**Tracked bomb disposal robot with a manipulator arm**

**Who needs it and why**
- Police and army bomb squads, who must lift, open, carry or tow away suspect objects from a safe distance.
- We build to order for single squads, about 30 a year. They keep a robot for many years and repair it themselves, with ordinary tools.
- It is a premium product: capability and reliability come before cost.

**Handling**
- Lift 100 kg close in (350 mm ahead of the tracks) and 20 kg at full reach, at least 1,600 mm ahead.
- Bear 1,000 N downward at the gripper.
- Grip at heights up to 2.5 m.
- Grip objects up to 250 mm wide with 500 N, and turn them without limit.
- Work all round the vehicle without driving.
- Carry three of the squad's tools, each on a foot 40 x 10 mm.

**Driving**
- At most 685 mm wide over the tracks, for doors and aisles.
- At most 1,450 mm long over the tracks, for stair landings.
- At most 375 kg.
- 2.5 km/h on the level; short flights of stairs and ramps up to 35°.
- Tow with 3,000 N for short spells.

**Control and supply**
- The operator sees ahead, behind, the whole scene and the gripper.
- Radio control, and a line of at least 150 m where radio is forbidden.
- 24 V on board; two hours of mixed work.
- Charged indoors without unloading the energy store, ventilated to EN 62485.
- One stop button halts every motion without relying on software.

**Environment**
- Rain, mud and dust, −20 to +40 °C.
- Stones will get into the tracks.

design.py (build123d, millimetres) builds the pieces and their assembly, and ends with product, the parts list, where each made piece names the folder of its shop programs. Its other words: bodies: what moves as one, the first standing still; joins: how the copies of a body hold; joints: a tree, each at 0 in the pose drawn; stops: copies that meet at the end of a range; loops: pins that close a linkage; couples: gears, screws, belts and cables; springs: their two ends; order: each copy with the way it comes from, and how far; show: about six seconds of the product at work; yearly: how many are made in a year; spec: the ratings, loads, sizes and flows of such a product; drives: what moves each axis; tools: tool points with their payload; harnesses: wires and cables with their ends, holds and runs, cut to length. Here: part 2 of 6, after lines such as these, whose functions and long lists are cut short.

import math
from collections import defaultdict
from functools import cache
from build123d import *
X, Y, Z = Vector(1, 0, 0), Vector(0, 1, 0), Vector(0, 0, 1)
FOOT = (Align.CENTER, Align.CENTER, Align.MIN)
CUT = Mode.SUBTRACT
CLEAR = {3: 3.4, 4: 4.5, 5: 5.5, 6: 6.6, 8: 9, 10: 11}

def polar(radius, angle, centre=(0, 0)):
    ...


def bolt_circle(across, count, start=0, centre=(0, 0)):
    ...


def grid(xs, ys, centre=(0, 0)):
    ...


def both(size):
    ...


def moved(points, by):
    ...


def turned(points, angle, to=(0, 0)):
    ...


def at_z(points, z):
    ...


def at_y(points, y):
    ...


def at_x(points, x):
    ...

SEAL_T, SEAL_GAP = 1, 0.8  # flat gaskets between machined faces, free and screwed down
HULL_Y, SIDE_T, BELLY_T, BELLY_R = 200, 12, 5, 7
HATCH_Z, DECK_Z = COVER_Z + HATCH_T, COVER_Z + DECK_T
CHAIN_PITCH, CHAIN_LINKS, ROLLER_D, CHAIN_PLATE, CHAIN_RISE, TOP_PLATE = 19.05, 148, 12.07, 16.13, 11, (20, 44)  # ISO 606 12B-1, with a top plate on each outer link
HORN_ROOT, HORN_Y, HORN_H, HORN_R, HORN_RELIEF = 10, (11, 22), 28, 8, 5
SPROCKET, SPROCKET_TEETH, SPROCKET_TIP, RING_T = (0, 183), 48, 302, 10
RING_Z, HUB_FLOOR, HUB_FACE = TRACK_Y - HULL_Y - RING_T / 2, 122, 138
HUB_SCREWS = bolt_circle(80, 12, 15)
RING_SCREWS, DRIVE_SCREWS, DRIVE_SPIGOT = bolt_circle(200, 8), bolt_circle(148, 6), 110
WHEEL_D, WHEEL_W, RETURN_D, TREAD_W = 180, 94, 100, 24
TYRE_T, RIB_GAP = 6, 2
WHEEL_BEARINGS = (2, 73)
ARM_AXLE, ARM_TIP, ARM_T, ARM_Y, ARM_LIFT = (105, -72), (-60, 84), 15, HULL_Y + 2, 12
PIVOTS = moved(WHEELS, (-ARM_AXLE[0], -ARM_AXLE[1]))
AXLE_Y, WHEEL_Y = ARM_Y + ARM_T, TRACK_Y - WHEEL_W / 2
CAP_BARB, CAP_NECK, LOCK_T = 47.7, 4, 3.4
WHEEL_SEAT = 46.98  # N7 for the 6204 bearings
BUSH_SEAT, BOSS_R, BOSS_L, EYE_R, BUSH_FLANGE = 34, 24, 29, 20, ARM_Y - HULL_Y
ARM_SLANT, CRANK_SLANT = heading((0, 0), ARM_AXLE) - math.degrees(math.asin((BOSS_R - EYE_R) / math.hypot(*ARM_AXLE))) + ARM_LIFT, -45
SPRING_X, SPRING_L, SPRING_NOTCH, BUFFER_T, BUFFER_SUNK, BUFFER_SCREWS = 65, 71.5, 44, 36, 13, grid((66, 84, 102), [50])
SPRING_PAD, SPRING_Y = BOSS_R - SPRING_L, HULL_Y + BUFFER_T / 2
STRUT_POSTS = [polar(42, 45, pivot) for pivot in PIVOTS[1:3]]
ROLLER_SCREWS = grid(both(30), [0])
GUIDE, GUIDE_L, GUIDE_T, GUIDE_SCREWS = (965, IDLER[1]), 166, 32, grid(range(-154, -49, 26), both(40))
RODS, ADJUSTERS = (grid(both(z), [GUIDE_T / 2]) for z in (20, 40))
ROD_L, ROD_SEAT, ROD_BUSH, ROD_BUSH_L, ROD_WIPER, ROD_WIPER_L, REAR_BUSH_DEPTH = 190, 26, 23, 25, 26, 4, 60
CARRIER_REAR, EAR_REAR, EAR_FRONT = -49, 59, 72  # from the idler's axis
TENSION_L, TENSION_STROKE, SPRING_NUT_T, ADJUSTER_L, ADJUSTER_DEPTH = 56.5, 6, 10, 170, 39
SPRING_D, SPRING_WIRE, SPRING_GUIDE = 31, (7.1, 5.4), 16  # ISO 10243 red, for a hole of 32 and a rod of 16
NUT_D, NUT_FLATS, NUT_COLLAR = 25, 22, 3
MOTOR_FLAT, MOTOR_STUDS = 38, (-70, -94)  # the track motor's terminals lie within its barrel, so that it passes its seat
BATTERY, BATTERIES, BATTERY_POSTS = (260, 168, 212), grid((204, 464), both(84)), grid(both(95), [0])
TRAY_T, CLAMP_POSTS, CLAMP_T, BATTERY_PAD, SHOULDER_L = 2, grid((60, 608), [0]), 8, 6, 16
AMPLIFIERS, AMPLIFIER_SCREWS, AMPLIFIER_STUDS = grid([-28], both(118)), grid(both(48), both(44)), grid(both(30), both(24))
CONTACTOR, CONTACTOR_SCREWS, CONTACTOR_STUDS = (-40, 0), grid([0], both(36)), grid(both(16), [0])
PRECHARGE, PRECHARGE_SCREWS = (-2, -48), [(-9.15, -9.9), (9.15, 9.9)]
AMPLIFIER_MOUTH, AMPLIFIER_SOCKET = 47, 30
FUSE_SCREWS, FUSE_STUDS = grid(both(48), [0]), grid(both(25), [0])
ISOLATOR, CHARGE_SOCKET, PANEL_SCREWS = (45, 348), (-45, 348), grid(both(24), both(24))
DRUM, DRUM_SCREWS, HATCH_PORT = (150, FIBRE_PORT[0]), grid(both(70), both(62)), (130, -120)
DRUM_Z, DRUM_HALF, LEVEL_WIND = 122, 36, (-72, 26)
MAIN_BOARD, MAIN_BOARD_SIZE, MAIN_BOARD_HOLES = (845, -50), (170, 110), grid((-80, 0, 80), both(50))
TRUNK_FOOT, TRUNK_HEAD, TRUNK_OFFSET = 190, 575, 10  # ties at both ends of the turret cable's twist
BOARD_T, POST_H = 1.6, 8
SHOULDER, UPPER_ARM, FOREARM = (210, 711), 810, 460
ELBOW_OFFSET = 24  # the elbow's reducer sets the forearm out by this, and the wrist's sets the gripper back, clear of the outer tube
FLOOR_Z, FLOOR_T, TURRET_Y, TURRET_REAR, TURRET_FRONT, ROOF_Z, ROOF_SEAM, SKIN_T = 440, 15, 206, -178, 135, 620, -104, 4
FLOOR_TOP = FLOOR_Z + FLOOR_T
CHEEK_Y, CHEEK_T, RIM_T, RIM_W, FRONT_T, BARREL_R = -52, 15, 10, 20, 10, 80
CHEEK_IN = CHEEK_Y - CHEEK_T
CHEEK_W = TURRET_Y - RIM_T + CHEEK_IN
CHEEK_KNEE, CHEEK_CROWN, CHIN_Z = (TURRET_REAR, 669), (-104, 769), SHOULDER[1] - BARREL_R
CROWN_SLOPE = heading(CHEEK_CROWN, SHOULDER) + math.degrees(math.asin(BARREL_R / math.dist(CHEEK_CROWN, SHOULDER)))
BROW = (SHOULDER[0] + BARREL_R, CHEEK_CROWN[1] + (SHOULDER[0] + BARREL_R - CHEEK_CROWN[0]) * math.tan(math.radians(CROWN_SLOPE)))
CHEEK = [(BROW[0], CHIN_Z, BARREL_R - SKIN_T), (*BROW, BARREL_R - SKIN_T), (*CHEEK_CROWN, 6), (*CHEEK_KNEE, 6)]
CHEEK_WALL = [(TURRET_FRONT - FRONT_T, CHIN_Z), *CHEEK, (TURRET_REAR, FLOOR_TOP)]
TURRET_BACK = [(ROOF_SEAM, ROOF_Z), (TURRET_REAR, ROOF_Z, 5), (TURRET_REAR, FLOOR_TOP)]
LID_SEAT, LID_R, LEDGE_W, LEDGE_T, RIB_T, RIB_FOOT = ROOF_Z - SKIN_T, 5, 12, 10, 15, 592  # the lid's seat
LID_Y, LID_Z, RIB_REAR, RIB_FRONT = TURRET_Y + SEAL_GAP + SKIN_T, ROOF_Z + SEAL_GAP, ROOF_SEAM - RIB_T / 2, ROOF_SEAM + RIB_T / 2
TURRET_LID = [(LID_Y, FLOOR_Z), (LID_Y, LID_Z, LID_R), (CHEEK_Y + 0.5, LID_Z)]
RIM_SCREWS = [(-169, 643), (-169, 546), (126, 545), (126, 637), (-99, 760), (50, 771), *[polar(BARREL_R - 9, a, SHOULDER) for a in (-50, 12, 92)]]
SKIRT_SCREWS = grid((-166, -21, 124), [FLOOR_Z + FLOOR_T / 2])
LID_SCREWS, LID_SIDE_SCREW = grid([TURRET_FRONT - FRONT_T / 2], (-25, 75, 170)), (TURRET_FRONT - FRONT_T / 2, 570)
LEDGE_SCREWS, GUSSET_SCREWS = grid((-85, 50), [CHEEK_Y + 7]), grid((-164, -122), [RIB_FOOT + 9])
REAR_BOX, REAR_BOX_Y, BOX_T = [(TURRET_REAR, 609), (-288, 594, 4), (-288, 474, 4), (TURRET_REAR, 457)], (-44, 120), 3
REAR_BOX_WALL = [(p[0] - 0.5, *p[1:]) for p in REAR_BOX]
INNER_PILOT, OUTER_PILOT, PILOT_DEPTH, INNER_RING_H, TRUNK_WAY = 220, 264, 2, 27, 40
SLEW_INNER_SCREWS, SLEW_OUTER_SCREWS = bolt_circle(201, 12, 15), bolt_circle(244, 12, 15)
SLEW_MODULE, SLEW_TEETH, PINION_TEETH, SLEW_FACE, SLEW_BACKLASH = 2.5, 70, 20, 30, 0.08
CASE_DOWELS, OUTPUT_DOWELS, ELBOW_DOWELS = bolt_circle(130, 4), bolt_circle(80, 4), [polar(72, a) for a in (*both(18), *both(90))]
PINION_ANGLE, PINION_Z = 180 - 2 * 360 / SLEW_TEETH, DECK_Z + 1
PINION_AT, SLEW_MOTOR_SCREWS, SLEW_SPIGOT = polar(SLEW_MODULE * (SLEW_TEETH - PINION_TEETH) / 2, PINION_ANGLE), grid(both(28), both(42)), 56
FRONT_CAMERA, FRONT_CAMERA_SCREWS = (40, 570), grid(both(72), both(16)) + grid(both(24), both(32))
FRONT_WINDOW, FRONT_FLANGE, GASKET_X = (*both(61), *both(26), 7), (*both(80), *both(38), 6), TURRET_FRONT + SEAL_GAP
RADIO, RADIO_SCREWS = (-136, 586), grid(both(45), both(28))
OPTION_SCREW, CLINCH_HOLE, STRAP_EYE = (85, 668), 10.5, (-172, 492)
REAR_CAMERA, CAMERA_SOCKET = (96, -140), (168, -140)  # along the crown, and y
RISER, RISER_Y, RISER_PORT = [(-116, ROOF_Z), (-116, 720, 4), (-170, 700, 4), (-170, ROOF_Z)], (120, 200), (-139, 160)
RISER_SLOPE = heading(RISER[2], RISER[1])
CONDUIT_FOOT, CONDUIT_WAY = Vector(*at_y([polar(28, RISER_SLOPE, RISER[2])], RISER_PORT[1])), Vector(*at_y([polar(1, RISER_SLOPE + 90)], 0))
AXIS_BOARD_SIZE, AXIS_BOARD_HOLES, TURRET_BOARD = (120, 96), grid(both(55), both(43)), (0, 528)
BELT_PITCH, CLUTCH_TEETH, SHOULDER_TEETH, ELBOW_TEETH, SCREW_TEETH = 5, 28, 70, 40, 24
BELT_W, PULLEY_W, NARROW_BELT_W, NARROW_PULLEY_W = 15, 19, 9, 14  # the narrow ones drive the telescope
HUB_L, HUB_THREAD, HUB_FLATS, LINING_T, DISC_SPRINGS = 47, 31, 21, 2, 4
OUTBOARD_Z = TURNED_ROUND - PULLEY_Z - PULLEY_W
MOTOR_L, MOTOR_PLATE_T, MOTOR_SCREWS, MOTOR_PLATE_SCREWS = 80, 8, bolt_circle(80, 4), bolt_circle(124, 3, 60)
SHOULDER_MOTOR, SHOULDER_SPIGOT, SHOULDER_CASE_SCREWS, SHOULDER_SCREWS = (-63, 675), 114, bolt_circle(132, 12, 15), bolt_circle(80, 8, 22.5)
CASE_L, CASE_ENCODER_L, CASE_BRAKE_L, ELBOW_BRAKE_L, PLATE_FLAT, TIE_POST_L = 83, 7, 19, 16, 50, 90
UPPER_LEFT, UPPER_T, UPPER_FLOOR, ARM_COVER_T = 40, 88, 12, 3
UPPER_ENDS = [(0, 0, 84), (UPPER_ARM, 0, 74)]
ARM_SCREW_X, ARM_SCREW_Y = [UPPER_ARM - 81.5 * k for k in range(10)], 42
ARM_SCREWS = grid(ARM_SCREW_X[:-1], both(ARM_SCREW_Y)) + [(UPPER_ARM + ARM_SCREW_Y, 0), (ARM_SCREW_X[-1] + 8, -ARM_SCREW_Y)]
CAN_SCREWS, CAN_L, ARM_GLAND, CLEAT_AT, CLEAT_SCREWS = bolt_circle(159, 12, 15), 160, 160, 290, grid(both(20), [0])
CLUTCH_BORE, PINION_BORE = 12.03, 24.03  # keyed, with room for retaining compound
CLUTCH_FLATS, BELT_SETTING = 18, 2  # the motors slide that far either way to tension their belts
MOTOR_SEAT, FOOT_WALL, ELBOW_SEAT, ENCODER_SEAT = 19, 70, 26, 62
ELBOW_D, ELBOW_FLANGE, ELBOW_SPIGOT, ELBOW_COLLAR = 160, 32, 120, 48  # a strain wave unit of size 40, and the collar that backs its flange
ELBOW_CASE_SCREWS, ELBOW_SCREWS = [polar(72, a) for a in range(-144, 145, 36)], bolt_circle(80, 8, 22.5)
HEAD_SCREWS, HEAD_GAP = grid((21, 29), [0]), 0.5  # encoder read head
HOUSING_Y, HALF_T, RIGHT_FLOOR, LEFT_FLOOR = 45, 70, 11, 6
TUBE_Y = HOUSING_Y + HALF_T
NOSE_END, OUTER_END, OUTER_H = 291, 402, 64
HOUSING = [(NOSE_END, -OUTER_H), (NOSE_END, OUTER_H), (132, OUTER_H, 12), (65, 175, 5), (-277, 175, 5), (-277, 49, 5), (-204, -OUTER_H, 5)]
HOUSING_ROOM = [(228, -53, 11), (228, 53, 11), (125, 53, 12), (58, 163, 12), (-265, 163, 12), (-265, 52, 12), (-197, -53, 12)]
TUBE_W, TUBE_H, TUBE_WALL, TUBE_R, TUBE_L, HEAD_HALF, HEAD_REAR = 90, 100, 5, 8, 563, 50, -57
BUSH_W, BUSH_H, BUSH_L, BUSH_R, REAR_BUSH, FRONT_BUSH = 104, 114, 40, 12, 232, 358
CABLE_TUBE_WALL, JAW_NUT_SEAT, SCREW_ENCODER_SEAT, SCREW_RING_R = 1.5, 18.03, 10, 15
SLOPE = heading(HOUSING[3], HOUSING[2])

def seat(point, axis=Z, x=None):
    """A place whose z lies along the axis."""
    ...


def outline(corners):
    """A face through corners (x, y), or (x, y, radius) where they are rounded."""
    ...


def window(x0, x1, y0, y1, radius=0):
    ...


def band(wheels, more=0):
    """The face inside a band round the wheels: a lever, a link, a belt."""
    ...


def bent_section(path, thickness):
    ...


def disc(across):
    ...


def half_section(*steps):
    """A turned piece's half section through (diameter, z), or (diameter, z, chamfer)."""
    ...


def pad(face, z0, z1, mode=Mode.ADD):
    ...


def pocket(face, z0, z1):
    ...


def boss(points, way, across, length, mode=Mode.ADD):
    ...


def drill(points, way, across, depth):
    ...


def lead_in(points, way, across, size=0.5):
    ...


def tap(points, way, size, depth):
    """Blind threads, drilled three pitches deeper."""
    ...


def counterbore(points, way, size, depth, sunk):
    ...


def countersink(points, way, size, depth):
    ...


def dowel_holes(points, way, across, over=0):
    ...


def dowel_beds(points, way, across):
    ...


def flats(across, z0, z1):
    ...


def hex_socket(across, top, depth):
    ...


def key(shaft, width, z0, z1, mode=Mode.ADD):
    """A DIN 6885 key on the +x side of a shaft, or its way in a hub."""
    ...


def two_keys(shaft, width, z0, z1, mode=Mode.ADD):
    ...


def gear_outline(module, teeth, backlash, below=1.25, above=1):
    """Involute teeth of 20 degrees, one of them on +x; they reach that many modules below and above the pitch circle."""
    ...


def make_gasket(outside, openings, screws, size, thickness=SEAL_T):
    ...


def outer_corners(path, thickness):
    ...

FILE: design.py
def make_sprocket_hub():
    shoulder = RING_Z + RING_T
    with BuildPart() as part:
        revolve(half_section(
            (0, HUB_FLOOR + 4), (50, HUB_FLOOR + 4), (50, HUB_FLOOR, 0.5), (160, HUB_FLOOR), (160, RING_Z + 1, 1), (176, RING_Z + 1, 1), (176, shoulder),
            (224, shoulder, 1), (224, 115), (296, 115, 1), (296, 127, 2), (235, 127), (195, HUB_FACE), (0, HUB_FACE)), Axis.Z)
        countersink(at_z(HUB_SCREWS, HUB_FACE), -Z, 8, HUB_FACE - HUB_FLOOR)
        tap(at_z(RING_SCREWS, shoulder), Z, 8, 17)
    return part.part


def make_track_gearbox():
    with BuildPart() as part:
        revolve(half_section((0, -SIDE_T), (DRIVE_SPIGOT - 0.04, -SIDE_T, 1), (DRIVE_SPIGOT - 0.04, 0), (170, 0), (170, 13, 1), (128, 13), (128, 104, 3), (101, 104), (101, 80), (0, 80)), Axis.Z)
        drill(at_z(DRIVE_SCREWS, 0), Z, CLEAR[10], 13)
    return part.part


def make_track_gearbox_output():
    with BuildPart() as part:
        revolve(half_section((0, 80.1), (100.9, 80.1), (100.9, HUB_FLOOR, 1), (49.96, HUB_FLOOR), (49.96, HUB_FLOOR + 3, 0.5), (0, HUB_FLOOR + 3)), Axis.Z)
        drill(at_z(HUB_SCREWS, HUB_FLOOR), -Z, 8, 17)
    return part.part


def make_track_motor():
    with BuildPart() as part:
        revolve(half_section((0, -140), (108, -140, 2), (108, -SIDE_T), (0, -SIDE_T)), Axis.Z)
        pocket(window(MOTOR_FLAT, 60, -60, 60), MOTOR_STUDS[1] - 14, MOTOR_STUDS[0] + 14)
        for across, high in ((14, 4), (6, 13)):
            boss(at_x(grid([0], MOTOR_STUDS), MOTOR_FLAT), X, across, high)
    return part.part


def make_track_brake():
    with BuildPart() as part:
        revolve(half_section((0, -190), (56, -190, 2), (56, -176), (100, -176, 3), (100, -140), (0, -140)), Axis.Z)
    return part.part


def make_wheel(across=WHEEL_D):
    """Two tyres run on the shoes; the rib between them stands clear of the chain, and the horns pass in the grooves."""
    rim, rib, core = across - 2 * TYRE_T, round(across - 2 * (CHAIN_RISE + RIB_GAP) - CHAIN_PLATE), across - 2 * HORN_H - 6
    first, second = WHEEL_BEARINGS
    with BuildPart() as part:
        revolve(half_section(
            (WHEEL_SEAT, 0, 0.5), (rim, 0), (rim, TREAD_W), (core, TREAD_W), (core, 38), (rib, 38), (rib, 56), (core, 56), (core, WHEEL_W - TREAD_W), (rim, WHEEL_W - TREAD_W),
            (rim, WHEEL_W), (WHEEL_SEAT, WHEEL_W, 0.5), (WHEEL_SEAT, second), (31, second), (31, first + 14), (WHEEL_SEAT, first + 14)), Axis.Z)
        drill([(0, 0, WHEEL_W - CAP_NECK)], -Z, CAP_BARB + 0.5, 2.5)  # groove for the cap's barb
        if across == WHEEL_D:  # lightened from the inner face
            revolve(half_section((60, 0), (150, 0), (150, 15), (60, 15)), Axis.Z, mode=CUT)
            drill(at_z(bolt_circle(86, 8), 15), Z, 24, 65)
    return part.part


def make_wheel_tyre(across=WHEEL_D):
    """Polyurethane of 95 Shore A, bonded to the rim; a pair carries 6 kN."""
    with BuildPart() as part:
        revolve(half_section((across - 2 * TYRE_T, 0), (across, 1), (across, TREAD_W - 1), (across - 2 * TYRE_T, TREAD_W)), Axis.Z)
    return part.part


def make_roller_tyre():
    return make_wheel_tyre(RETURN_D)


def make_return_roller():
    return make_wheel(RETURN_D)


def make_wheel_cap(across=90):
    with BuildPart() as part:
        revolve(half_section(
            (0, 0.5), (44.4, 0.5), (44.4, -6.4), (46.4, -6.4), (CAP_BARB, -4.8), (CAP_BARB, -CAP_NECK - 0.1), (46.9, -CAP_NECK - 0.1), (46.9, 0),
            (across, 0), (across, 3, 1), (0, 3)), Axis.Z)
    return part.part


def make_roller_cap():
    return make_wheel_cap(50)


def make_bearing_spacer():
    length = WHEEL_BEARINGS[1] - WHEEL_BEARINGS[0] - 14
    with BuildPart() as part:
        revolve(half_section((20.5, 0, 0.3), (27, 0, 0.3), (27, length, 0.3), (20.5, length, 0.3)), Axis.Z)
    return part.part


def make_stub_axle():
    shoulder, end = WHEEL_Y - AXLE_Y + WHEEL_BEARINGS[0], WHEEL_Y - AXLE_Y + WHEEL_BEARINGS[1] + 13.5
    with BuildPart() as part:
        revolve(half_section(
            (0, -ARM_T), (14, -ARM_T, 1.3), (14, 0), (11.4, 0), (11.4, LOCK_T), (40, LOCK_T, 0.5), (40, 20, 0.5), (27, 20), (27, shoulder),
            (19.99, shoulder), (19.99, end, 1), (0, end)), Axis.Z)
        flats(36, 15, 20)
        tap([(0, 0, end)], -Z, 8, 16)
    return part.part


def make_swing_arm():
    """Its spring stands in the notch, on a pin."""
    axle, keel = turned([ARM_AXLE], -ARM_SLANT)[0], SPRING_PAD - 6.5
    with BuildPart() as part:
        with BuildSketch():
            add(band([(0, 0, BOSS_R), (SPRING_X - 18, keel, EYE_R), (SPRING_X + 22, keel, EYE_R), (*axle, EYE_R)]))
            add(window(SPRING_X - SPRING_NOTCH / 2, SPRING_X + SPRING_NOTCH / 2, SPRING_PAD, 2 * BOSS_R, 6), mode=CUT)
        extrude(amount=BOSS_L)
        pocket(window(axle[0] - EYE_R - 2, axle[0] + 2 * EYE_R, -80, BOSS_R), ARM_T, BOSS_L)
        drill([(0, 0, 0)], Z, BUSH_SEAT, BOSS_L)  # H7
        drill([(*axle, 0)], Z, 14, ARM_T)  # M14
        dowel_holes([(SPRING_X, SPRING_PAD, SPRING_Y - ARM_Y)], -Y, 16)
    return part.part


def make_bell_crank():
    axle, tip = turned([ARM_AXLE, ARM_TIP], -CRANK_SLANT)
    with BuildPart() as part:
        with BuildSketch() as side:
            add(band([(0, 0, BOSS_R), (*axle, EYE_R)]))
            add(band([(0, 0, 15), (*tip, 12)]))
            fillet([v for v in side.vertices() if -BOSS_R < v.X < -BOSS_R / 2], 11)
        extrude(amount=ARM_T)
        boss([(0, 0, 0)], Z, 2 * BOSS_R, BOSS_L)
        drill([(0, 0, 0)], Z, BUSH_SEAT, BOSS_L)  # H7
        drill([(*axle, 0)], Z, 14, ARM_T)  # M14
        drill([(*tip, 0)], Z, 10, ARM_T)  # M10
    return part.part


def left_hand(piece):
    with BuildPart() as part:
        mirror(piece, Plane.XY)
    return part.part


def make_left_swing_arm():
    return left_hand(make_swing_arm())


def make_left_bell_crank():
    return left_hand(make_bell_crank())


def make_pivot_bush():
    with BuildPart() as part:
        revolve(half_section((30, 0), (42, 0), (42, BUSH_FLANGE), (BUSH_SEAT, BUSH_FLANGE), (BUSH_SEAT, 16, 0.5), (30, 16, 0.5)), Axis.Z)
    return part.part


STUD_GRIP, STUD_HEAD, STUD_HEAD_D, STUD_FLATS, POST_D, POST_FLATS = BOSS_L + 2 * BUSH_FLANGE + 0.2, 3, 50, 46, 28, 24
STUD_SHANK = (0, -28), (16, -28, 1.5), (16, -11), (13, -11), (13, -8), (16.96, -8, 0.5), (16.96, 0)  # through the hull's side, to an M16 nut


def make_pivot_stud():
    top = STUD_GRIP + STUD_HEAD
    with BuildPart() as part:
        revolve(half_section(*STUD_SHANK, (29.94, 0, 0.5), (29.94, STUD_GRIP), (STUD_HEAD_D, STUD_GRIP), (STUD_HEAD_D, top, 0.5), (0, top)), Axis.Z)
        flats(STUD_FLATS, STUD_GRIP, top)
    return part.part


def make_strut_post():
    top = AXLE_Y - HULL_Y
    with BuildPart() as part:
        revolve(half_section(*STUD_SHANK, (POST_D, 0, 0.5), (POST_D, top, 0.5), (0, top)), Axis.Z)
        flats(POST_FLATS, top - 8, top)
        tap([(0, 0, top)], -Z, 10, 16)
    return part.part


def make_shoulder_screw():
    with BuildPart() as part:
        revolve(half_section((0, -13), (8, -13, 0.6), (8, 0), (9.96, 0), (9.96, SHOULDER_L), (16, SHOULDER_L), (16, 23, 0.8), (0, 23)), Axis.Z)  # ISO 7379
        hex_socket(5, 23, 4)
    return part.part


def make_strut_screw():
    with BuildPart() as part:
        revolve(half_section((0, -15), (10, -15, 0.8), (10, 0), (11.96, 0), (11.96, STRUT_EYE), (18, STRUT_EYE), (18, STRUT_EYE + 8, 0.8), (0, STRUT_EYE + 8)), Axis.Z)  # ISO 7379
        hex_socket(6, STRUT_EYE + 8, 5)
    return part.part


STRUT_EYE = 15
STRUT_Z = STRUT_EYE / 2  # the strut's axis, out from the arms' faces
STRUT_SHUT = math.dist(STRUT_POSTS[0], *turned([ARM_TIP], ARM_LIFT, PIVOTS[2]))


def make_strut_cylinder():
    with BuildPart() as part:
        boss([(0, 0, 0.1)], Z, 22, STRUT_EYE - 0.2)
        boss([(7, 0, STRUT_Z)], X, 10, 10)
        boss([(16, 0, STRUT_Z)], X, 28, STRUT_SHUT - 16 - 20)
        drill([(20, 0, STRUT_Z)], X, 14.06, STRUT_SHUT)
        drill([(0, 0, 0)], Z, 12.02, 25)
    return part.part


def make_strut_rod():
    with BuildPart() as part:
        boss([(0, 0, 0.1)], Z, 22, STRUT_EYE - 0.2)
        boss([(-7, 0, STRUT_Z)], -X, 10, 8)
        boss([(-14, 0, STRUT_Z)], -X, 17, 6)
        boss([(-14, 0, STRUT_Z)], -X, 14, 76)
        drill([(0, 0, 0)], Z, 12.02, 25)
    return part.part


def make_buffer_seat():
    """The spring's upper seat and the arm's bump stop. It is counterbored from both faces, and so fits either side."""
    with BuildPart() as part:
        pad(outline([(46, BOSS_R, 2), (113, BOSS_R, 2), (113, 61, 6), (61, 61, 6), (46, 45, 6)]), 0, BUFFER_T)
        for z, way in ((0, Z), (BUFFER_T, -Z)):
            counterbore(at_z(BUFFER_SCREWS, z), way, 8, BUFFER_T, BUFFER_SUNK)
        dowel_holes([(SPRING_X, BOSS_R, BUFFER_T / 2)], Y, 16)
    return part.part


def make_roller_boss():
    high = AXLE_Y - HULL_Y
    with BuildPart() as part:
        with BuildSketch():
            SlotOverall(82, 42)
        extrude(amount=high)
        drill([(0, 0, 0)], Z, 14, high)  # M14
        counterbore(at_z(ROLLER_SCREWS, high), -Z, 6, high, 7)
    return part.part


def make_tensioner_guide():
    with BuildPart() as part:
        pad(window(-GUIDE_L, 0, -50, 50, 3), 0, GUIDE_T)
        counterbore(at_z(GUIDE_SCREWS, GUIDE_T), -Z, 6, GUIDE_T, 7)
        drill(at_x(RODS, 0), -X, ROD_BUSH, GUIDE_L)  # H7
        for x, way in ((0, -X), (-GUIDE_L, X)):
            drill(at_x(RODS, x), way, ROD_WIPER, ROD_WIPER_L)  # H8, for wipers and caps
        tap(at_x(ADJUSTERS, 0), -X, 10, ADJUSTER_DEPTH)
    return part.part


def make_tensioner_rod():
    with BuildPart() as part:
        revolve(half_section((0, ROD_SEAT - ROD_L), (19.96, ROD_SEAT - ROD_L, 1.5), (19.96, ROD_SEAT, 1), (0, ROD_SEAT)), Axis.Z)
    return part.part


def make_spring_nut():
    """Its collar seats the spring; its sleeve guides it, and ends the idler's recoil."""
    end = TENSION_L - TENSION_STROKE
    with BuildPart() as part:
        revolve(half_section(
            (10, -SPRING_NUT_T), (NUT_D, -SPRING_NUT_T, 0.5), (NUT_D, -NUT_COLLAR), (SPRING_D, -NUT_COLLAR, 0.5), (SPRING_D, 0, 0.5),
            (SPRING_GUIDE, 0), (SPRING_GUIDE, end, 0.5), (10.2, end), (10.2, 0), (10, 0)), Axis.Z)  # M10
        flats(NUT_FLATS, -SPRING_NUT_T, -NUT_COLLAR)
    return part.part


def make_idler_carrier():
    face, notch = AXLE_Y - HULL_Y, CARRIER_REAR + 32
    waist, neck, ear = 23.5, 18, 56  # half widths: beside the springs, at the ears' roots and over the ears
    side = [(CARRIER_REAR, 34.5, 3), (notch, 34.5, 2), (notch, 26.5, 5.5), (-9, 26.5, 6), (-2, waist, 6), (20, waist, 20), (32, neck, 20),
            (EAR_REAR, neck, 6), (EAR_REAR, ear), (EAR_FRONT - 7, ear), (EAR_FRONT, ear - 7)]
    with BuildPart() as part:
        pad(outline(side + [(x, -y, *r) for x, y, *r in side[::-1]]), 1, GUIDE_T - 1)
        drill([(0, 0, face)], Z, 42, GUIDE_T)
        drill([(0, 0, 0)], Z, 14, face)  # M14
        drill(at_x(RODS, CARRIER_REAR), X, 20, ROD_SEAT + 1)  # H7
        lead_in(at_x(RODS, CARRIER_REAR), X, 20)
        drill(at_x(ADJUSTERS, EAR_REAR), X, CLEAR[10], EAR_FRONT - EAR_REAR)
    return part.part


# ---------------------------------------------------------------- supply and power stage


def studs(points, z, size):
    boss(at_z(points, z), Z, 2 * size + 2, 4)
    boss(at_z(points, z), Z, size, 4 + 1.5 * size)


def make_battery():
    with BuildPart() as part:
        with BuildSketch():
            RectangleRounded(*BATTERY[:2], 6)
        extrude(amount=BATTERY[2])
        chamfer(part.edges().group_by(Axis.Z)[0], 3)
        studs(BATTERY_POSTS, BATTERY[2], 6)
    return part.part


AMPLIFIER_H, CONTACTOR_H, FUSE_H = 36, 46, 14


def make_track_amplifier():
    with BuildPart() as part:
        Box(110, 100, 4, align=FOOT)
        Box(82, 100, AMPLIFIER_H, align=FOOT)
        drill(at_z(AMPLIFIER_SCREWS, 0), Z, CLEAR[5], 4)
        with Locations(*at_z(grid([AMPLIFIER_MOUTH - 4], both(AMPLIFIER_SOCKET)), 20)):
            Box(8, 14, 9)
        studs(AMPLIFIER_STUDS, AMPLIFIER_H, 6)
    return part.part


def make_contactor():
    with BuildPart() as part:
        Box(24, 86, 4, align=FOOT)
        Cylinder(28, CONTACTOR_H, align=FOOT)
        drill(at_z(CONTACTOR_SCREWS, 0), Z, CLEAR[5], 4)
        studs(CONTACTOR_STUDS, CONTACTOR_H, 6)
    return part.part


def make_precharge_resistor():
    with BuildPart() as part:
        Box(27, 28, 2, align=FOOT)
        Box(27, 13.6, 14, align=FOOT)
        drill(at_z(PRECHARGE_SCREWS, 0), Z, CLEAR[3], 2)
    return part.part


def make_fuse():
    with BuildPart() as part:
        Box(110, 30, 4, align=FOOT)
        Box(80, 30, FUSE_H, align=FOOT)
        drill(at_z(FUSE_SCREWS, 0), Z, CLEAR[5], 4)
        studs(FUSE_STUDS, FUSE_H, 6)
    return part.part


def make_isolator():
    with BuildPart() as part:
        pad(window(-31, 31, -31, 31, 6), 0, 6)
        revolve(half_section((0, -14), (45, -14), (45, 20, 3), (0, 20)), Axis.Z)
        pad(window(-7, 7, -24, 24, 5), 20, 40)
        boss(at_z(grid(both(13), [0]), -14), -Z, 14, 4)
        boss(at_z(grid(both(13), [0]), -14), -Z, 6, 13)
        drill(at_z(PANEL_SCREWS, 0), Z, CLEAR[4], 6)
    return part.part


def make_charge_socket():
    with BuildPart() as part:
        pad(window(-31, 31, -31, 31, 6), 0, 6)
        revolve(half_section((0, -10), (45, -10), (45, 18), (50, 18), (50, 40, 3), (0, 40)), Axis.Z)
        drill(at_z(PANEL_SCREWS, 0), Z, CLEAR[4], 6)
    return part.part


def make_fibre_drum():
    """It stands in line with the guide; the eye of its level wind lays the fibre."""
    (x, z), frame = LEVEL_WIND, DRUM_HALF + 6
    with BuildPart() as part:
        pad(window(-84, 80, -72, 72, 6), 0, 4)
        with BuildSketch(Plane.XZ.offset(frame), Plane.XZ.offset(-frame - 8)):
            add(outline([(-84, 0), (35, 0), (35, DRUM_Z + 28), (-35, DRUM_Z + 28), (-84, z + 12)]))
        extrude(amount=8)
        pad(window(13, 27, -frame - 16, -frame - 7), 15, 25)
        boss([(0, -frame, DRUM_Z)], Y, 90, 2 * frame)
        boss([(0, -DRUM_HALF - 4, DRUM_Z), (0, DRUM_HALF, DRUM_Z)], Y, 200, 4)
        boss([(x, -frame, z)], Y, 12, 2 * frame)
        pad(window(x - 9, x + 9, -8, 8), z - 9, z + 22)
        drill(at_z(DRUM_SCREWS, 0), Z, CLEAR[6], 4)
    return part.part


def make_stop_button():
    with BuildPart() as part:
        revolve(half_section((0, -24), (22, -24), (22, 0), (29, 0), (29, 8), (18, 8), (18, 20), (32, 20), (32, 32, 4), (0, 32)), Axis.Z)
    return part.part


def make_board_post():
    with BuildPart() as part:
        with BuildSketch():
            RegularPolygon(2.75, 6, major_radius=False)
        extrude(amount=POST_H)
        boss([(0, 0, 0)], -Z, 3, 4)
        drill([(0, 0, POST_H)], -Z, 3, 6)
    return part.part


def make_board(size, holes, peg=None):
    with BuildPart() as part:
        with BuildSketch():
            Rectangle(*size)
            with Locations(*holes):
                Circle(1.6, mode=CUT)
        extrude(amount=BOARD_T)
        if peg:
            drill([(*peg, 0)], Z, 1.8, BOARD_T)  # for the peg of a Mega-Fit header
    return part.part

def make_main_board():
    return make_board(MAIN_BOARD_SIZE, MAIN_BOARD_HOLES)


# ---------------------------------------------------------------- turret


def make_slewing_inner_ring():
    pilot = INNER_PILOT - 0.04
    with BuildPart() as part:
        revolve(half_section((0, -PILOT_DEPTH), (pilot, -PILOT_DEPTH, 0.5), (pilot, 14), (228, 18), (pilot, 22), (pilot, INNER_RING_H), (0, INNER_RING_H)), Axis.Z)
        pocket(gear_outline(SLEW_MODULE, SLEW_TEETH, -SLEW_BACKLASH, 0.95, 1.25), -PILOT_DEPTH, INNER_RING_H)
        drill(at_z(SLEW_INNER_SCREWS, INNER_RING_H), -Z, CLEAR[8], INNER_RING_H + PILOT_DEPTH)
    return part.part


OUTER_RING_H = FLOOR_Z + PILOT_DEPTH - DECK_Z


def make_slewing_outer_ring():
    bore, pilot, step = INNER_PILOT + 0.06, OUTER_PILOT - 0.04, OUTER_RING_H - PILOT_DEPTH - 0.5
    with BuildPart() as part:
        revolve(half_section((bore, 4), (272, 4, 1), (272, step, 1), (pilot, step), (pilot, OUTER_RING_H, 0.5), (bore, OUTER_RING_H), (bore, 22), (228.1, 18), (bore, 14)), Axis.Z)
        drill(at_z(SLEW_OUTER_SCREWS, OUTER_RING_H), -Z, 8, 20)
    return part.part


def make_slew_pinion():
    with BuildPart() as part:
        pad(gear_outline(SLEW_MODULE, PINION_TEETH, SLEW_BACKLASH), 0, SLEW_FACE)
        drill([(0, 0, 0)], Z, PINION_BORE, SLEW_FACE)
        lead_in([(0, 0, SLEW_FACE)], -Z, PINION_BORE)
        two_keys(24, 8, 0, SLEW_FACE, CUT)
    return part.part


def make_slew_gearmotor():
    with BuildPart() as part:
        pad(window(-37, 37, -50, 50, 6), 0, 10)
        pad(window(-37, 37, -33, 33, 8), 10, 84)
        boss([(0, 0, 0)], -Z, SLEW_SPIGOT - 0.04, 8)
        boss([(-36, 22, 55)], -X, 63, 146)
        drill([(0, 0, -8)], Z, 30.06, 48)
        drill(at_z(SLEW_MOTOR_SCREWS, 0), Z, CLEAR[8], 10)
    return part.part


def make_slew_motor_shaft():
    """At the turret's peak torque it carries 143 N m: 53 MPa in the shaft, 90 on the keys."""
    end = PINION_Z - FLOOR_TOP
    with BuildPart() as part:
        revolve(half_section((0, end), (24, end, 0.5), (24, end + SLEW_FACE, 0.4), (30, end + SLEW_FACE), (30, 39.9), (0, 39.9)), Axis.Z)
        two_keys(24, 8, end + 2, end + SLEW_FACE - 2)
    return part.part


def make_turret_floor():
    with BuildPart() as part:
        pad(window(TURRET_REAR, TURRET_FRONT, *both(TURRET_Y)), 0, FLOOR_T)
        drill([(0, 0, 0)], Z, TRUNK_WAY, FLOOR_T)
        pocket(disc(OUTER_PILOT) - disc(INNER_PILOT - 4), 0, PILOT_DEPTH)  # H8, the slewing ring's seat
        drill([(*PINION_AT, 0)], Z, SLEW_SPIGOT, FLOOR_T)  # H7
        drill(at_z(moved(SLEW_MOTOR_SCREWS, PINION_AT), 0), Z, 8, FLOOR_T)  # M8
        drill(at_z(SLEW_OUTER_SCREWS, 0), Z, CLEAR[8], FLOOR_T)
        for out in both(Y):
            tap(at_y(moved(SKIRT_SCREWS, (0, -FLOOR_Z)), out.Y * TURRET_Y), -out, 5, 12)
    return part.part


def make_turret_grommet():
    """One in the deck and one in the turret's floor keep the trunk off the edges and the pinion."""
    with BuildPart() as part:
        revolve(half_section((32, -3, 1), (45, -3, 1), (45, 0), (41.2, 0), (41.2, FLOOR_T), (48, FLOOR_T), (48, FLOOR_T + 12, 2), (32, FLOOR_T + 12, 2)), Axis.Z)
    return part.part


def cheek_outline(bottom):
    return outline([(TURRET_FRONT, bottom), (TURRET_FRONT, CHIN_Z), *outer_corners(CHEEK, SKIN_T), (TURRET_REAR, bottom)])


def make_cheek_plate():
    with BuildPart() as part:
        with BuildSketch():
            add(cheek_outline(FLOOR_TOP))
            add([window(72, 112, 500, 606, 15), window(-150, -85, 500, 596, 15)], mode=CUT)  # cable ways
        extrude(amount=CHEEK_T)
        drill([(*SHOULDER, 0)], Z, SHOULDER_SPIGOT, CHEEK_T)  # H7
        counterbore(at_z(moved(SHOULDER_CASE_SCREWS, SHOULDER), 0), Z, 6, CHEEK_T, 6)
        drill(at_z(moved(CASE_DOWELS, SHOULDER), 0), Z, 8, CHEEK_T)  # H7
        drill(at_z([*moved(MOTOR_PLATE_SCREWS, SHOULDER_MOTOR), (-TRUNK_OFFSET, TRUNK_HEAD)], 0), Z, 5, CHEEK_T)  # M5
        drill(at_z(moved(AXIS_BOARD_HOLES, TURRET_BOARD), 0), Z, 3, CHEEK_T)  # M3
    return part.part


def cheek_opening():
    inside = BARREL_R - RIM_W
    brow = (BROW[0] - RIM_W, BROW[1] - RIM_W * math.tan(math.radians(45 + CROWN_SLOPE / 2)))
    rear, front, sill = TURRET_REAR + RIM_W, TURRET_FRONT - RIM_W, FLOOR_TOP + 12
    return outline([(front, sill, 8), (front, CHIN_Z + RIM_W, 8), (brow[0], CHIN_Z + RIM_W, inside), (*brow, inside), (-95, 750, 8), (rear, 664, 8), (rear, sill, 8)])


def make_cheek_rim():
    with BuildPart() as part:
        pad(cheek_outline(FLOOR_TOP), 0, RIM_T)
        pocket(cheek_opening(), 0, RIM_T)
        drill(at_z(RIM_SCREWS, 0), Z, 5, RIM_T)  # M5
    return part.part


def make_cheek_gasket():
    return make_gasket(cheek_outline(FLOOR_Z), [cheek_opening()], RIM_SCREWS + SKIRT_SCREWS, 5)


def make_cheek_wall():
    with BuildPart() as part:
        pad(bent_section(CHEEK_WALL, SKIN_T), 0, CHEEK_W)
        drill([(*polar(along, CROWN_SLOPE, CHEEK_CROWN), CHEEK_IN - y) for along, y in (REAR_CAMERA, CAMERA_SOCKET)], (*polar(1, CROWN_SLOPE - 90), 0), 12.5, SKIN_T)
        drill([(TURRET_REAR, STRAP_EYE[1], CHEEK_IN - STRAP_EYE[0])], X, 12.5, SKIN_T)
    return part.part


def make_cheek_front():
    with BuildPart() as part:
        pad(window(CHEEK_IN - CHEEK_W, CHEEK_IN, FLOOR_TOP, CHIN_Z), 0, FRONT_T)
        drill([(*RADIO, 0)], Z, 30, FRONT_T)
        drill(at_z(moved(RADIO_SCREWS, RADIO), 0), Z, 5, FRONT_T)  # M5
    return part.part


def make_cheek_cover():
    with BuildPart() as part:
        pad(cheek_outline(FLOOR_Z), 0, SKIN_T)
        drill(at_z(RIM_SCREWS + SKIRT_SCREWS, 0), Z, CLEAR[5], SKIN_T)
        drill(at_z([OPTION_SCREW], 0), Z, CLINCH_HOLE, SKIN_T)
    return part.part


def make_turret_front():
    top = LID_SEAT
    with BuildPart() as part:
        with BuildSketch():
            add(outline([(CHEEK_Y, FLOOR_TOP), (TURRET_Y, FLOOR_TOP), (TURRET_Y, top, LID_R - SEAL_GAP), (CHEEK_Y, top)]))
            add(window(*FRONT_WINDOW).moved(Pos(FRONT_CAMERA)), mode=CUT)
        extrude(amount=FRONT_T)
        drill(at_z(moved(FRONT_CAMERA_SCREWS, FRONT_CAMERA), 0), Z, 5, FRONT_T)  # M5
        tap([(y, top, FRONT_T / 2) for _, y in LID_SCREWS], -Y, 5, 12)
        tap([(TURRET_Y, LID_SIDE_SCREW[1], FRONT_T / 2)], -X, 5, 12)
    return part.part


def make_turret_back():
    with BuildPart() as part:
        pad(bent_section(TURRET_BACK, SKIN_T), -TURRET_Y, -CHEEK_Y)
        with BuildSketch(Plane.YZ.offset(TURRET_REAR)):
            add(window(470, 598, -85, 10, 8))  # for the slew motor
        extrude(amount=SKIN_T, mode=CUT)
        drill([(RISER_PORT[0], ROOF_Z, -RISER_PORT[1])], -Y, 38, SKIN_T)
    return part.part


def make_lid_ledge():
    with BuildPart() as part:
        pad(window(RIB_FRONT, TURRET_FRONT - FRONT_T, CHEEK_Y, CHEEK_Y + LEDGE_W), 0, LEDGE_T)
        drill(at_z(LEDGE_SCREWS, 0), Z, 5, LEDGE_T)  # M5
    return part.part


def make_roof_rib():
    under = LID_SEAT - LEDGE_T
    with BuildPart() as part:
        pad(outline([(CHEEK_Y, under), (170, under, 10), (190, RIB_FOOT, 5), (TURRET_Y, RIB_FOOT), (TURRET_Y, LID_SEAT, LID_R - SEAL_GAP), (CHEEK_Y, LID_SEAT)]), 0, RIB_T)
    return part.part


def make_roof_gusset():
    rear = TURRET_REAR + SKIN_T
    with BuildPart() as part:
        pad(outline([(rear, RIB_FOOT), (RIB_REAR, RIB_FOOT), (RIB_REAR, LID_SEAT), (rear, LID_SEAT, TURRET_BACK[1][2])]), 0, LEDGE_T)
        drill(at_z(GUSSET_SCREWS, 0), Z, 5, LEDGE_T)  # M5
    return part.part


def trim_lid():
    """The notch for the fixed part of the roof, and the screw holes."""
    pocket(window(TURRET_REAR, ROOF_SEAM + 0.5, CHEEK_Y, LID_Y), LID_Z - SKIN_T - 7, LID_Z)
    drill(at_z(LID_SCREWS + LEDGE_SCREWS, LID_Z), -Z, CLEAR[5], SKIN_T + SEAL_T)
    drill(at_y([*SKIRT_SCREWS, *GUSSET_SCREWS, LID_SIDE_SCREW], LID_Y), -Y, CLEAR[5], SKIN_T + SEAL_T)


def make_turret_lid():
    with BuildPart() as part:
        with BuildSketch(Plane.YZ.offset(TURRET_REAR)):
            add(bent_section(TURRET_LID, SKIN_T))
        extrude(amount=TURRET_FRONT + 2 - TURRET_REAR)
        trim_lid()
    return part.part


def make_lid_seal():
    side, top, front = TURRET_Y + SEAL_T, LID_SEAT + SEAL_T, TURRET_FRONT - FRONT_T
    with BuildPart() as part:
        with BuildSketch(Plane.YZ.offset(TURRET_REAR)):
            add(bent_section([(side, FLOOR_Z), (side, top, LID_R - SEAL_GAP), (CHEEK_Y, top)], SEAL_T))
        extrude(amount=TURRET_FRONT - TURRET_REAR)
        pocket(window(RIB_FRONT, front, CHEEK_Y + LEDGE_W, side), FLOOR_TOP, top)
        pocket(window(TURRET_REAR + SKIN_T, front, 0, side), FLOOR_TOP, RIB_FOOT)
        trim_lid()
    return part.part


def make_rear_box():
    with BuildPart() as part:
        pad(bent_section(REAR_BOX_WALL, BOX_T), 0, REAR_BOX_Y[1] - REAR_BOX_Y[0])
    return part.part


def make_rear_box_side():
    with BuildPart() as part:
        pad(outline(outer_corners(REAR_BOX, BOX_T)), 0, BOX_T)
    return part.part


def make_conduit_riser():
    with BuildPart() as part:
        pad(bent_section(RISER, BOX_T), 0, RISER_Y[1] - RISER_Y[0])
        drill([(CONDUIT_FOOT.X, CONDUIT_FOOT.Z, RISER_Y[1] - CONDUIT_FOOT.Y)], polar(1, RISER_SLOPE - 90), 20.5, BOX_T)
    return part.part


def make_riser_side():
    with BuildPart() as part:
        pad(outline(outer_corners(RISER, BOX_T)), 0, BOX_T)
    return part.part


def make_conduit_gland():
    with BuildPart() as part:
        revolve(half_section((16, -14), (20, -14), (20, 0), (29, 0), (29, 7), (26, 7), (26, 28, 2), (18, 28), (18, 4), (16, 4)), Axis.Z)
    return part.part


def lenses(points, way, across, length):
    boss(points, way, across, length)
    drill([Vector(p) + way * length for p in points], -way, across - 5, 2)


def make_front_camera():
    with BuildPart() as part:
        pad(window(-60, 60, -25, 25, 7), -50, 0)
        pad(window(*FRONT_FLANGE), 0, 4)
        lenses(at_z(grid(both(42), [0]), 4), Z, 34, 8)
        lenses([(0, 0, 4)], Z, 26, 5)
        drill(at_z(FRONT_CAMERA_SCREWS, 0), Z, CLEAR[5], 4)
    return part.part


def make_front_camera_gasket():
    return make_gasket(window(*FRONT_FLANGE), [window(*FRONT_WINDOW)], FRONT_CAMERA_SCREWS, 5)


def make_rear_camera():
    look = Vector(*at_y([polar(1, 201)], 0)[0])
    with BuildPart() as part:
        revolve(half_section((0, -14), (12, -14), (12, 0), (24, 0), (24, 24, 2), (0, 24)), Axis.Z)
        boss([(0, -12, 42)], Y, 44, 24)
        lenses([(-26, 0, 58)], look, 50, 80)
        boss([(-26, 0, 58)], -look, 30, 22)
    return part.part


def make_clinch_nut():
    """The sheet flows into its undercut, which is left off"""
    with BuildPart() as part:
        revolve(half_section((8, -2.2), (CLINCH_HOLE, -2.2, 0.3), (CLINCH_HOLE, 0), (12.7, 0), (12.7, 5.5, 0.4), (8, 5.5)), Axis.Z)
    return part.part


def make_eye_bolt():
    with BuildPart() as part:
        revolve(half_section((0, -20.5), (12, -20.5, 1), (12, 0), (30, 0), (30, 6), (18, 10), (0, 10)), Axis.Z)  # DIN 580 M12
        with Locations(seat((0, 0, 26), Y)):
            Torus(21, 6)
    return part.part


def make_camera_socket():
    with BuildPart() as part:
        revolve(half_section((0, -14), (12, -14), (12, 0), (24, 0), (24, 4), (18, 4), (18, 32, 2), (0, 32)), Axis.Z)
        boss([(0, 0, 22)], -X, 15, 30)
    return part.part


RADIO_D, AERIAL_AT = 72, (-84, 20, 30)


def make_radio():
    with BuildPart() as part:
        pad(window(-68, 68, -43, 43, 5), 0, RADIO_D)
        boss([(-68, *AERIAL_AT[1:])], -X, 8, 12)
        counterbore(at_z(RADIO_SCREWS, RADIO_D), -Z, 5, RADIO_D, RADIO_D - 50)
    return part.part


def make_radio_gasket():
    return make_gasket(window(-54, 54, -37, 37, 6), [window(-38, 38, -24, 24, 10)], RADIO_SCREWS, 5)


def make_aerial():
    with BuildPart() as part:
        revolve(half_section((0, -8), (13, -8, 1), (13, 70), (3, 90), (3, 500), (6, 502), (6, 510, 1), (0, 510)), Axis.Z)
        boss([(0, 0, 0)], X, 12, 14)
        drill([(4, 0, 0)], X, 8, 10)
    return part.part


# ---------------------------------------------------------------- belt drives


def make_joint_motor():
    with BuildPart() as part:
        revolve(half_section((0, 4 - MOTOR_L), (56, 4 - MOTOR_L, 2), (56, -64), (110, -64, 2), (110, -26, 2), (94, -26), (94, 0, 1), (49.96, 0), (49.96, 4, 0.5), (12.06, 4), (12.06, -40), (0, -40)), Axis.Z)
        drill(at_z(MOTOR_SCREWS, 0), -Z, 5, 12)
    return part.part


def make_joint_motor_shaft():
    with BuildPart() as part:
        revolve(half_section((0, -39.9), (12, -39.9), (12, 54, 0.5), (0, 54)), Axis.Z)
        key(12, 4, 14, 50)
    return part.part


def make_motor_plate():
    with BuildPart() as part:
        revolve(half_section((50, 0, 0.5), (138, 0, 0.5), (138, MOTOR_PLATE_T, 0.5), (50, MOTOR_PLATE_T, 0.5)), Axis.Z)
        pocket(window(PLATE_FLAT, 70, -70, 70), 0, MOTOR_PLATE_T)  # the motor's leads pass here
        countersink(at_z(MOTOR_SCREWS, MOTOR_PLATE_T), -Z, 5, MOTOR_PLATE_T)
        with BuildSketch(), Locations(*MOTOR_PLATE_SCREWS):
            SlotCenterToCenter(2 * BELT_SETTING, CLEAR[5])
        extrude(amount=MOTOR_PLATE_T, mode=CUT)
    return part.part


def make_long_spacer(length, stud):
    with BuildPart() as part:
        with BuildSketch():
            RegularPolygon(5, 6, major_radius=False)
        extrude(amount=length)
        boss([(0, 0, 0)], -Z, 5, stud)
        drill([(0, 0, length)], -Z, 5, 12)
    return part.part


def make_clutch_hub():
    with BuildPart() as part:
        revolve(half_section((CLUTCH_BORE, 0, 0.5), (40, 0, 0.5), (40, 4, 0.3), (20, 4), (20, HUB_L, 0.7), (CLUTCH_BORE, HUB_L, 0.5)), Axis.Z)  # M20x1 at its end
        flats(CLUTCH_FLATS, HUB_FLATS, HUB_L)
        key(12, 4, 0, HUB_L, CUT)
    return part.part


def make_clutch_plate():
    with BuildSketch() as bore:
        Circle(10.15)
        Rectangle(22, CLUTCH_FLATS + 0.3, mode=Mode.INTERSECT)
    with BuildPart() as part:
        with BuildSketch():
            Circle(20.5)
            add(bore.sketch, mode=CUT)
        extrude(amount=2)
    return part.part


def make_disc_spring():
    with BuildPart() as part:
        revolve(half_section((20.4, 1), (38, 0), (40, 0), (40, 1), (22.4, 2), (20.4, 2)), Axis.Z)
    return part.part


def make_clutch_nut():
    with BuildPart() as part:
        with BuildSketch():
            Circle(16)
            Circle(10, mode=CUT)
            with PolarLocations(16, 4):
                Rectangle(4, 4, mode=CUT)
        extrude(amount=9.6)
    return part.part


def pulley_radius(teeth):
    return teeth * BELT_PITCH / 2 / math.pi - 0.57


def make_pulley(teeth, width, bore, keyed=0, flanged=False):
    with BuildPart() as part:
        with BuildSketch():
            Circle(pulley_radius(teeth))
            with PolarLocations(pulley_radius(teeth) - 0.6, teeth):
                Circle(1.55, mode=CUT)
        extrude(amount=width)
        if flanged:
            boss([(0, 0, 0), (0, 0, width - 1.5)], Z, 2 * pulley_radius(teeth) + 5, 1.5)
        drill([(0, 0, 0)], Z, bore, width)
        if keyed:
            key(bore, keyed, 0, width, CUT)
    return part.part


def make_belt(centres, teeth, width):
    pulleys = [(0, 0, pulley_radius(CLUTCH_TEETH)), (centres, 0, pulley_radius(teeth))]
    with BuildPart() as part:
        with BuildSketch():
            add(band(pulleys, 1.7))
            add(band(pulleys), mode=CUT)
        extrude(amount=width)
    return part.part


SHOULDER_OUT = CHEEK_IN - UPPER_LEFT + UPPER_T  # the output's face, from the case's
INPUT_END = MOTOR_L + OUTBOARD_Z + PULLEY_W - 0.5


def make_shoulder_reducer():
    """Its last stage has five planets of module 1.5, 45 wide, in a ring of 78 teeth: 1300 N m is 170 MPa at their roots and 860 on their flanks."""
    with BuildPart() as part:
        revolve(half_section((104.1, -CHEEK_T), (SHOULDER_SPIGOT - 0.04, -CHEEK_T, 1), (SHOULDER_SPIGOT - 0.04, 0), (144, 0), (144, CASE_L, 3), (40.1, CASE_L), (40.1, 25), (104.1, 25)), Axis.Z)
        drill(at_z(SHOULDER_CASE_SCREWS, 0), Z, 6, 14)
        dowel_holes(at_z(CASE_DOWELS, 0), Z, 8)
    return part.part


def make_shoulder_output():
    with BuildPart() as part:
        revolve(half_section((0, SHOULDER_OUT - 3), (44.96, SHOULDER_OUT - 3, 0.5), (44.96, SHOULDER_OUT), (104, SHOULDER_OUT, 0.5), (104, 24.9), (0, 24.9)), Axis.Z)
        drill(at_z(SHOULDER_SCREWS, SHOULDER_OUT), Z, 10, 22)
        dowel_holes(at_z(OUTPUT_DOWELS, SHOULDER_OUT), Z, 8)
    return part.part


def make_shoulder_input():
    start = MOTOR_L + OUTBOARD_Z
    with BuildPart() as part:
        revolve(half_section((0, 25.1), (40, 25.1), (40, 80), (26, 80), (26, start), (20, start), (20, INPUT_END, 0.5), (0, INPUT_END)), Axis.Z)
        key(20, 6, start + 1, INPUT_END - 1)
        tap([(0, 0, INPUT_END)], -Z, 8, 16)
    return part.part


ELBOW_L = ELBOW_SEAT + ELBOW_OFFSET
ELBOW_FACE = ELBOW_L + HOUSING_Y - UPPER_LEFT


def make_elbow_reducer():
    spigot = ELBOW_SPIGOT - 0.04
    with BuildPart() as part:
        revolve(half_section(
            (40.1, 0), (100, 0), (100, -3), (spigot, -3, 0.5), (spigot, 0), (ELBOW_D, 0, 0.5), (ELBOW_D, ELBOW_FLANGE, 0.5), (127, ELBOW_FLANGE), (127, ELBOW_L, 1),
            (100.1, ELBOW_L), (100.1, 30), (40.1, 30)), Axis.Z)
        drill(at_z(ELBOW_CASE_SCREWS, 0), Z, CLEAR[8], ELBOW_FLANGE)
        dowel_holes(at_z(ELBOW_DOWELS, 0), Z, 8)
    return part.part


def make_elbow_output():
    with BuildPart() as part:
        revolve(half_section((30.15, 30.1), (100, 30.1), (100, ELBOW_FACE, 0.5), (44.96, ELBOW_FACE), (44.96, ELBOW_FACE + 3, 0.5), (30.15, ELBOW_FACE + 3)), Axis.Z)
        drill(at_z(ELBOW_SCREWS, ELBOW_FACE), -Z, 8, 18)
        dowel_holes(at_z(OUTPUT_DOWELS, ELBOW_FACE), -Z, 8)
    return part.part


def make_elbow_input():
    end = ELBOW_SEAT + 1 - ENCODER_SEAT
    with BuildPart() as part:
        revolve(half_section((32, end), (40, end, 0.5), (40, 29.9), (32, 29.9)), Axis.Z)
        pad(window(18, 21.5, -2, 2), end + 1, end + 16)
    return part.part


def make_elbow_cable_tube():
    bore, length = 30 - 2 * CABLE_TUBE_WALL, 75 + ELBOW_OFFSET
    with BuildPart() as part:
        revolve(half_section((bore, 0, 0.5), (30, 0, 0.3), (30, length, 0.3), (bore, length, 0.5)), Axis.Z)
    return part.part


def make_read_head():
    with BuildPart() as part:
        pad(window(0, 33, -7, 7, 1), 0, 6)
        drill(at_z(HEAD_SCREWS, 0), Z, CLEAR[3], 6)
    return part.part


def make_tie_mount():
    with BuildPart() as part:
        Box(14, 14, 1.5, align=FOOT)
        Box(9, 5, 5, align=FOOT)
        pocket(window(-3, 3, -3, 3), 1.5, 3.7)
    return part.part


def make_axis_board():
    return make_board(AXIS_BOARD_SIZE, AXIS_BOARD_HOLES, (-56.8, 12.2))


# ---------------------------------------------------------------- upper arm

ARM_TAPER = math.degrees(math.asin((UPPER_ENDS[0][2] - UPPER_ENDS[1][2]) / UPPER_ARM))


def arm_edge(x, inset):
    """The arm's half depth at x, less the inset."""
    return (UPPER_ENDS[0][2] - inset) / math.cos(math.radians(ARM_TAPER)) - x * math.tan(math.radians(ARM_TAPER))


def arm_cover_outline(play=0):
    with BuildSketch() as cover:
        add(band(UPPER_ENDS, play - 7))
        add(window(-100, 53.5 - play, -100, 100), mode=CUT)
        fillet(cover.vertices().sort_by(Axis.X)[:2], 12 + play)
    return cover.face()


def make_upper_arm():
    ledge, wall, last = UPPER_T - ARM_COVER_T - SEAL_GAP, 13, ARM_SCREW_X[1]
    side = [(58, 34, 12), (ARM_SCREW_X[-1] + 16, 34, 7)]
    for start, end in zip([side[1][0], *[x + 8 for x in ARM_SCREW_X[-2:1:-1]]], [x - 8 for x in ARM_SCREW_X[-2:0:-1]]):
        side += [(start, arm_edge(start, wall), 12), (end, arm_edge(end, wall), 12), (end, 34, 7), (end + 16, 34, 7)]
    side = side[:-2]
    with BuildPart() as part:
        pad(band(UPPER_ENDS), 0, UPPER_T)
        pad(band([(UPPER_ARM - 60, 0, 70), (UPPER_ARM, 0, ELBOW_D / 2)]), ELBOW_SEAT, ELBOW_COLLAR)
        pocket(arm_cover_outline(0.4), ledge, UPPER_T)
        # belt and cable room between the screw bosses
        pocket(outline(side + [(x, -y, r) for x, y, r in side[::-1]]), UPPER_FLOOR, ledge)
        pocket(band([(last - 30, 0, 34), (UPPER_ARM, 0, 37)]), ELBOW_SEAT + 3, ledge)
        # seats of the elbow's motor, reducer, brake and encoder
        pocket(band([(x, 0, 69.1) for x in both(BELT_SETTING)]), 0, MOTOR_SEAT)
        pocket(band([(0, 0, 55), (28.5, 0, 40)]), MOTOR_SEAT, FOOT_WALL)
        tap(at_z(MOTOR_PLATE_SCREWS, MOTOR_SEAT), Z, 5, 10)
        drill([(UPPER_ARM, 0, 0)], Z, ELBOW_D + 2, ELBOW_SEAT)
        pocket(window(UPPER_ARM - 45, UPPER_ARM + 90, -90, 90), 0, ELBOW_SEAT)
        drill([(UPPER_ARM, 0, ELBOW_SEAT)], Z, ELBOW_SPIGOT, 4)  # H7
        drill([(UPPER_ARM, 0, ELBOW_SEAT)], Z, 100, ELBOW_BRAKE_L + 1)
        tap(at_z(moved(ELBOW_CASE_SCREWS, (UPPER_ARM, 0)), ELBOW_SEAT), Z, 8, 15)
        dowel_beds(at_z(moved(ELBOW_DOWELS, (UPPER_ARM, 0)), ELBOW_SEAT), Z, 8)
        pocket(band([(UPPER_ARM, 0, 11), (*polar(50, 45, (UPPER_ARM, 0)), 11)]), ENCODER_SEAT, ledge)
        tap([(*polar(20 + HEAD_GAP + x, 45, (UPPER_ARM, 0)), ENCODER_SEAT) for x, _ in HEAD_SCREWS], -Z, 3, 5)
        # shoulder flange
        drill([(0, 0, FOOT_WALL)], Z, 45, UPPER_T - FOOT_WALL)
        lead_in([(0, 0, UPPER_T)], -Z, 45)
        counterbore(at_z(SHOULDER_SCREWS, FOOT_WALL), Z, 10, UPPER_T - FOOT_WALL, 6)
        dowel_beds(at_z(OUTPUT_DOWELS, UPPER_T), -Z, 8)
        drill([(ARM_GLAND, 0, 0)], Z, 20, UPPER_FLOOR)  # M20x1.5
        tap(at_z(CAN_SCREWS, 0), Z, 4, 8)
        tap(at_z(ARM_SCREWS, ledge), -Z, 5, 11)
        tap([(*polar(x, ARM_TAPER, (CLEAT_AT, -arm_edge(CLEAT_AT, 0))), UPPER_T / 2) for x, _ in CLEAT_SCREWS], (*polar(1, 90 + ARM_TAPER), 0), 4, 8)
    return part.part


def make_arm_cover():
    with BuildPart() as part:
        pad(arm_cover_outline(), 0, ARM_COVER_T)
        drill(at_z(ARM_SCREWS, 0), Z, CLEAR[5], ARM_COVER_T)
    return part.part


def make_arm_gasket():
    return make_gasket(arm_cover_outline(), [band([(94, 0, 33), (UPPER_ARM, 0, 33)])], ARM_SCREWS, 5)


def make_can_gasket():
    return make_gasket(disc(168), [disc(143)], CAN_SCREWS, 4)


def make_motor_can():
    with BuildPart() as part:
        revolve(half_section((140, 0, 0.5), (168, 0, 0.5), (168, 5, 0.5), (150, 5), (150, CAN_L, 3), (0, CAN_L), (0, CAN_L - 6), (140, CAN_L - 6)), Axis.Z)
        drill(at_z(CAN_SCREWS, 0), Z, CLEAR[4], 5)
    return part.part


def make_cable_cleat():
    with BuildPart() as part:
        with BuildSketch():
            RectangleRounded(96, 30, 3)
        extrude(amount=22)
        with Locations(*at_z(CLEAT_SCREWS, 5)):
            Box(22, 30, 17, align=FOOT, mode=CUT)
        drill(at_z(CLEAT_SCREWS, 0), Z, CLEAR[4], 5)
    return part.part


# ---------------------------------------------------------------- forearm


def housing_rooms(floor):
    """The room, the rear guide bush's seat and the tube's way out, each with its depth from the tube's middle."""
    return [(outline(HOUSING_ROOM), HALF_T - floor), (window(REAR_BUSH - 8, REAR_BUSH + BUSH_L + 8, *both(BUSH_H / 2), 7), BUSH_W / 2),
            (window(200, NOSE_END, *both(TUBE_H / 2 + 3)), TUBE_W / 2 + 3)]


def on_slope(points):
    return [(*polar(along, SLOPE, HOUSING[3]), TUBE_Y - y) for along, y in points]
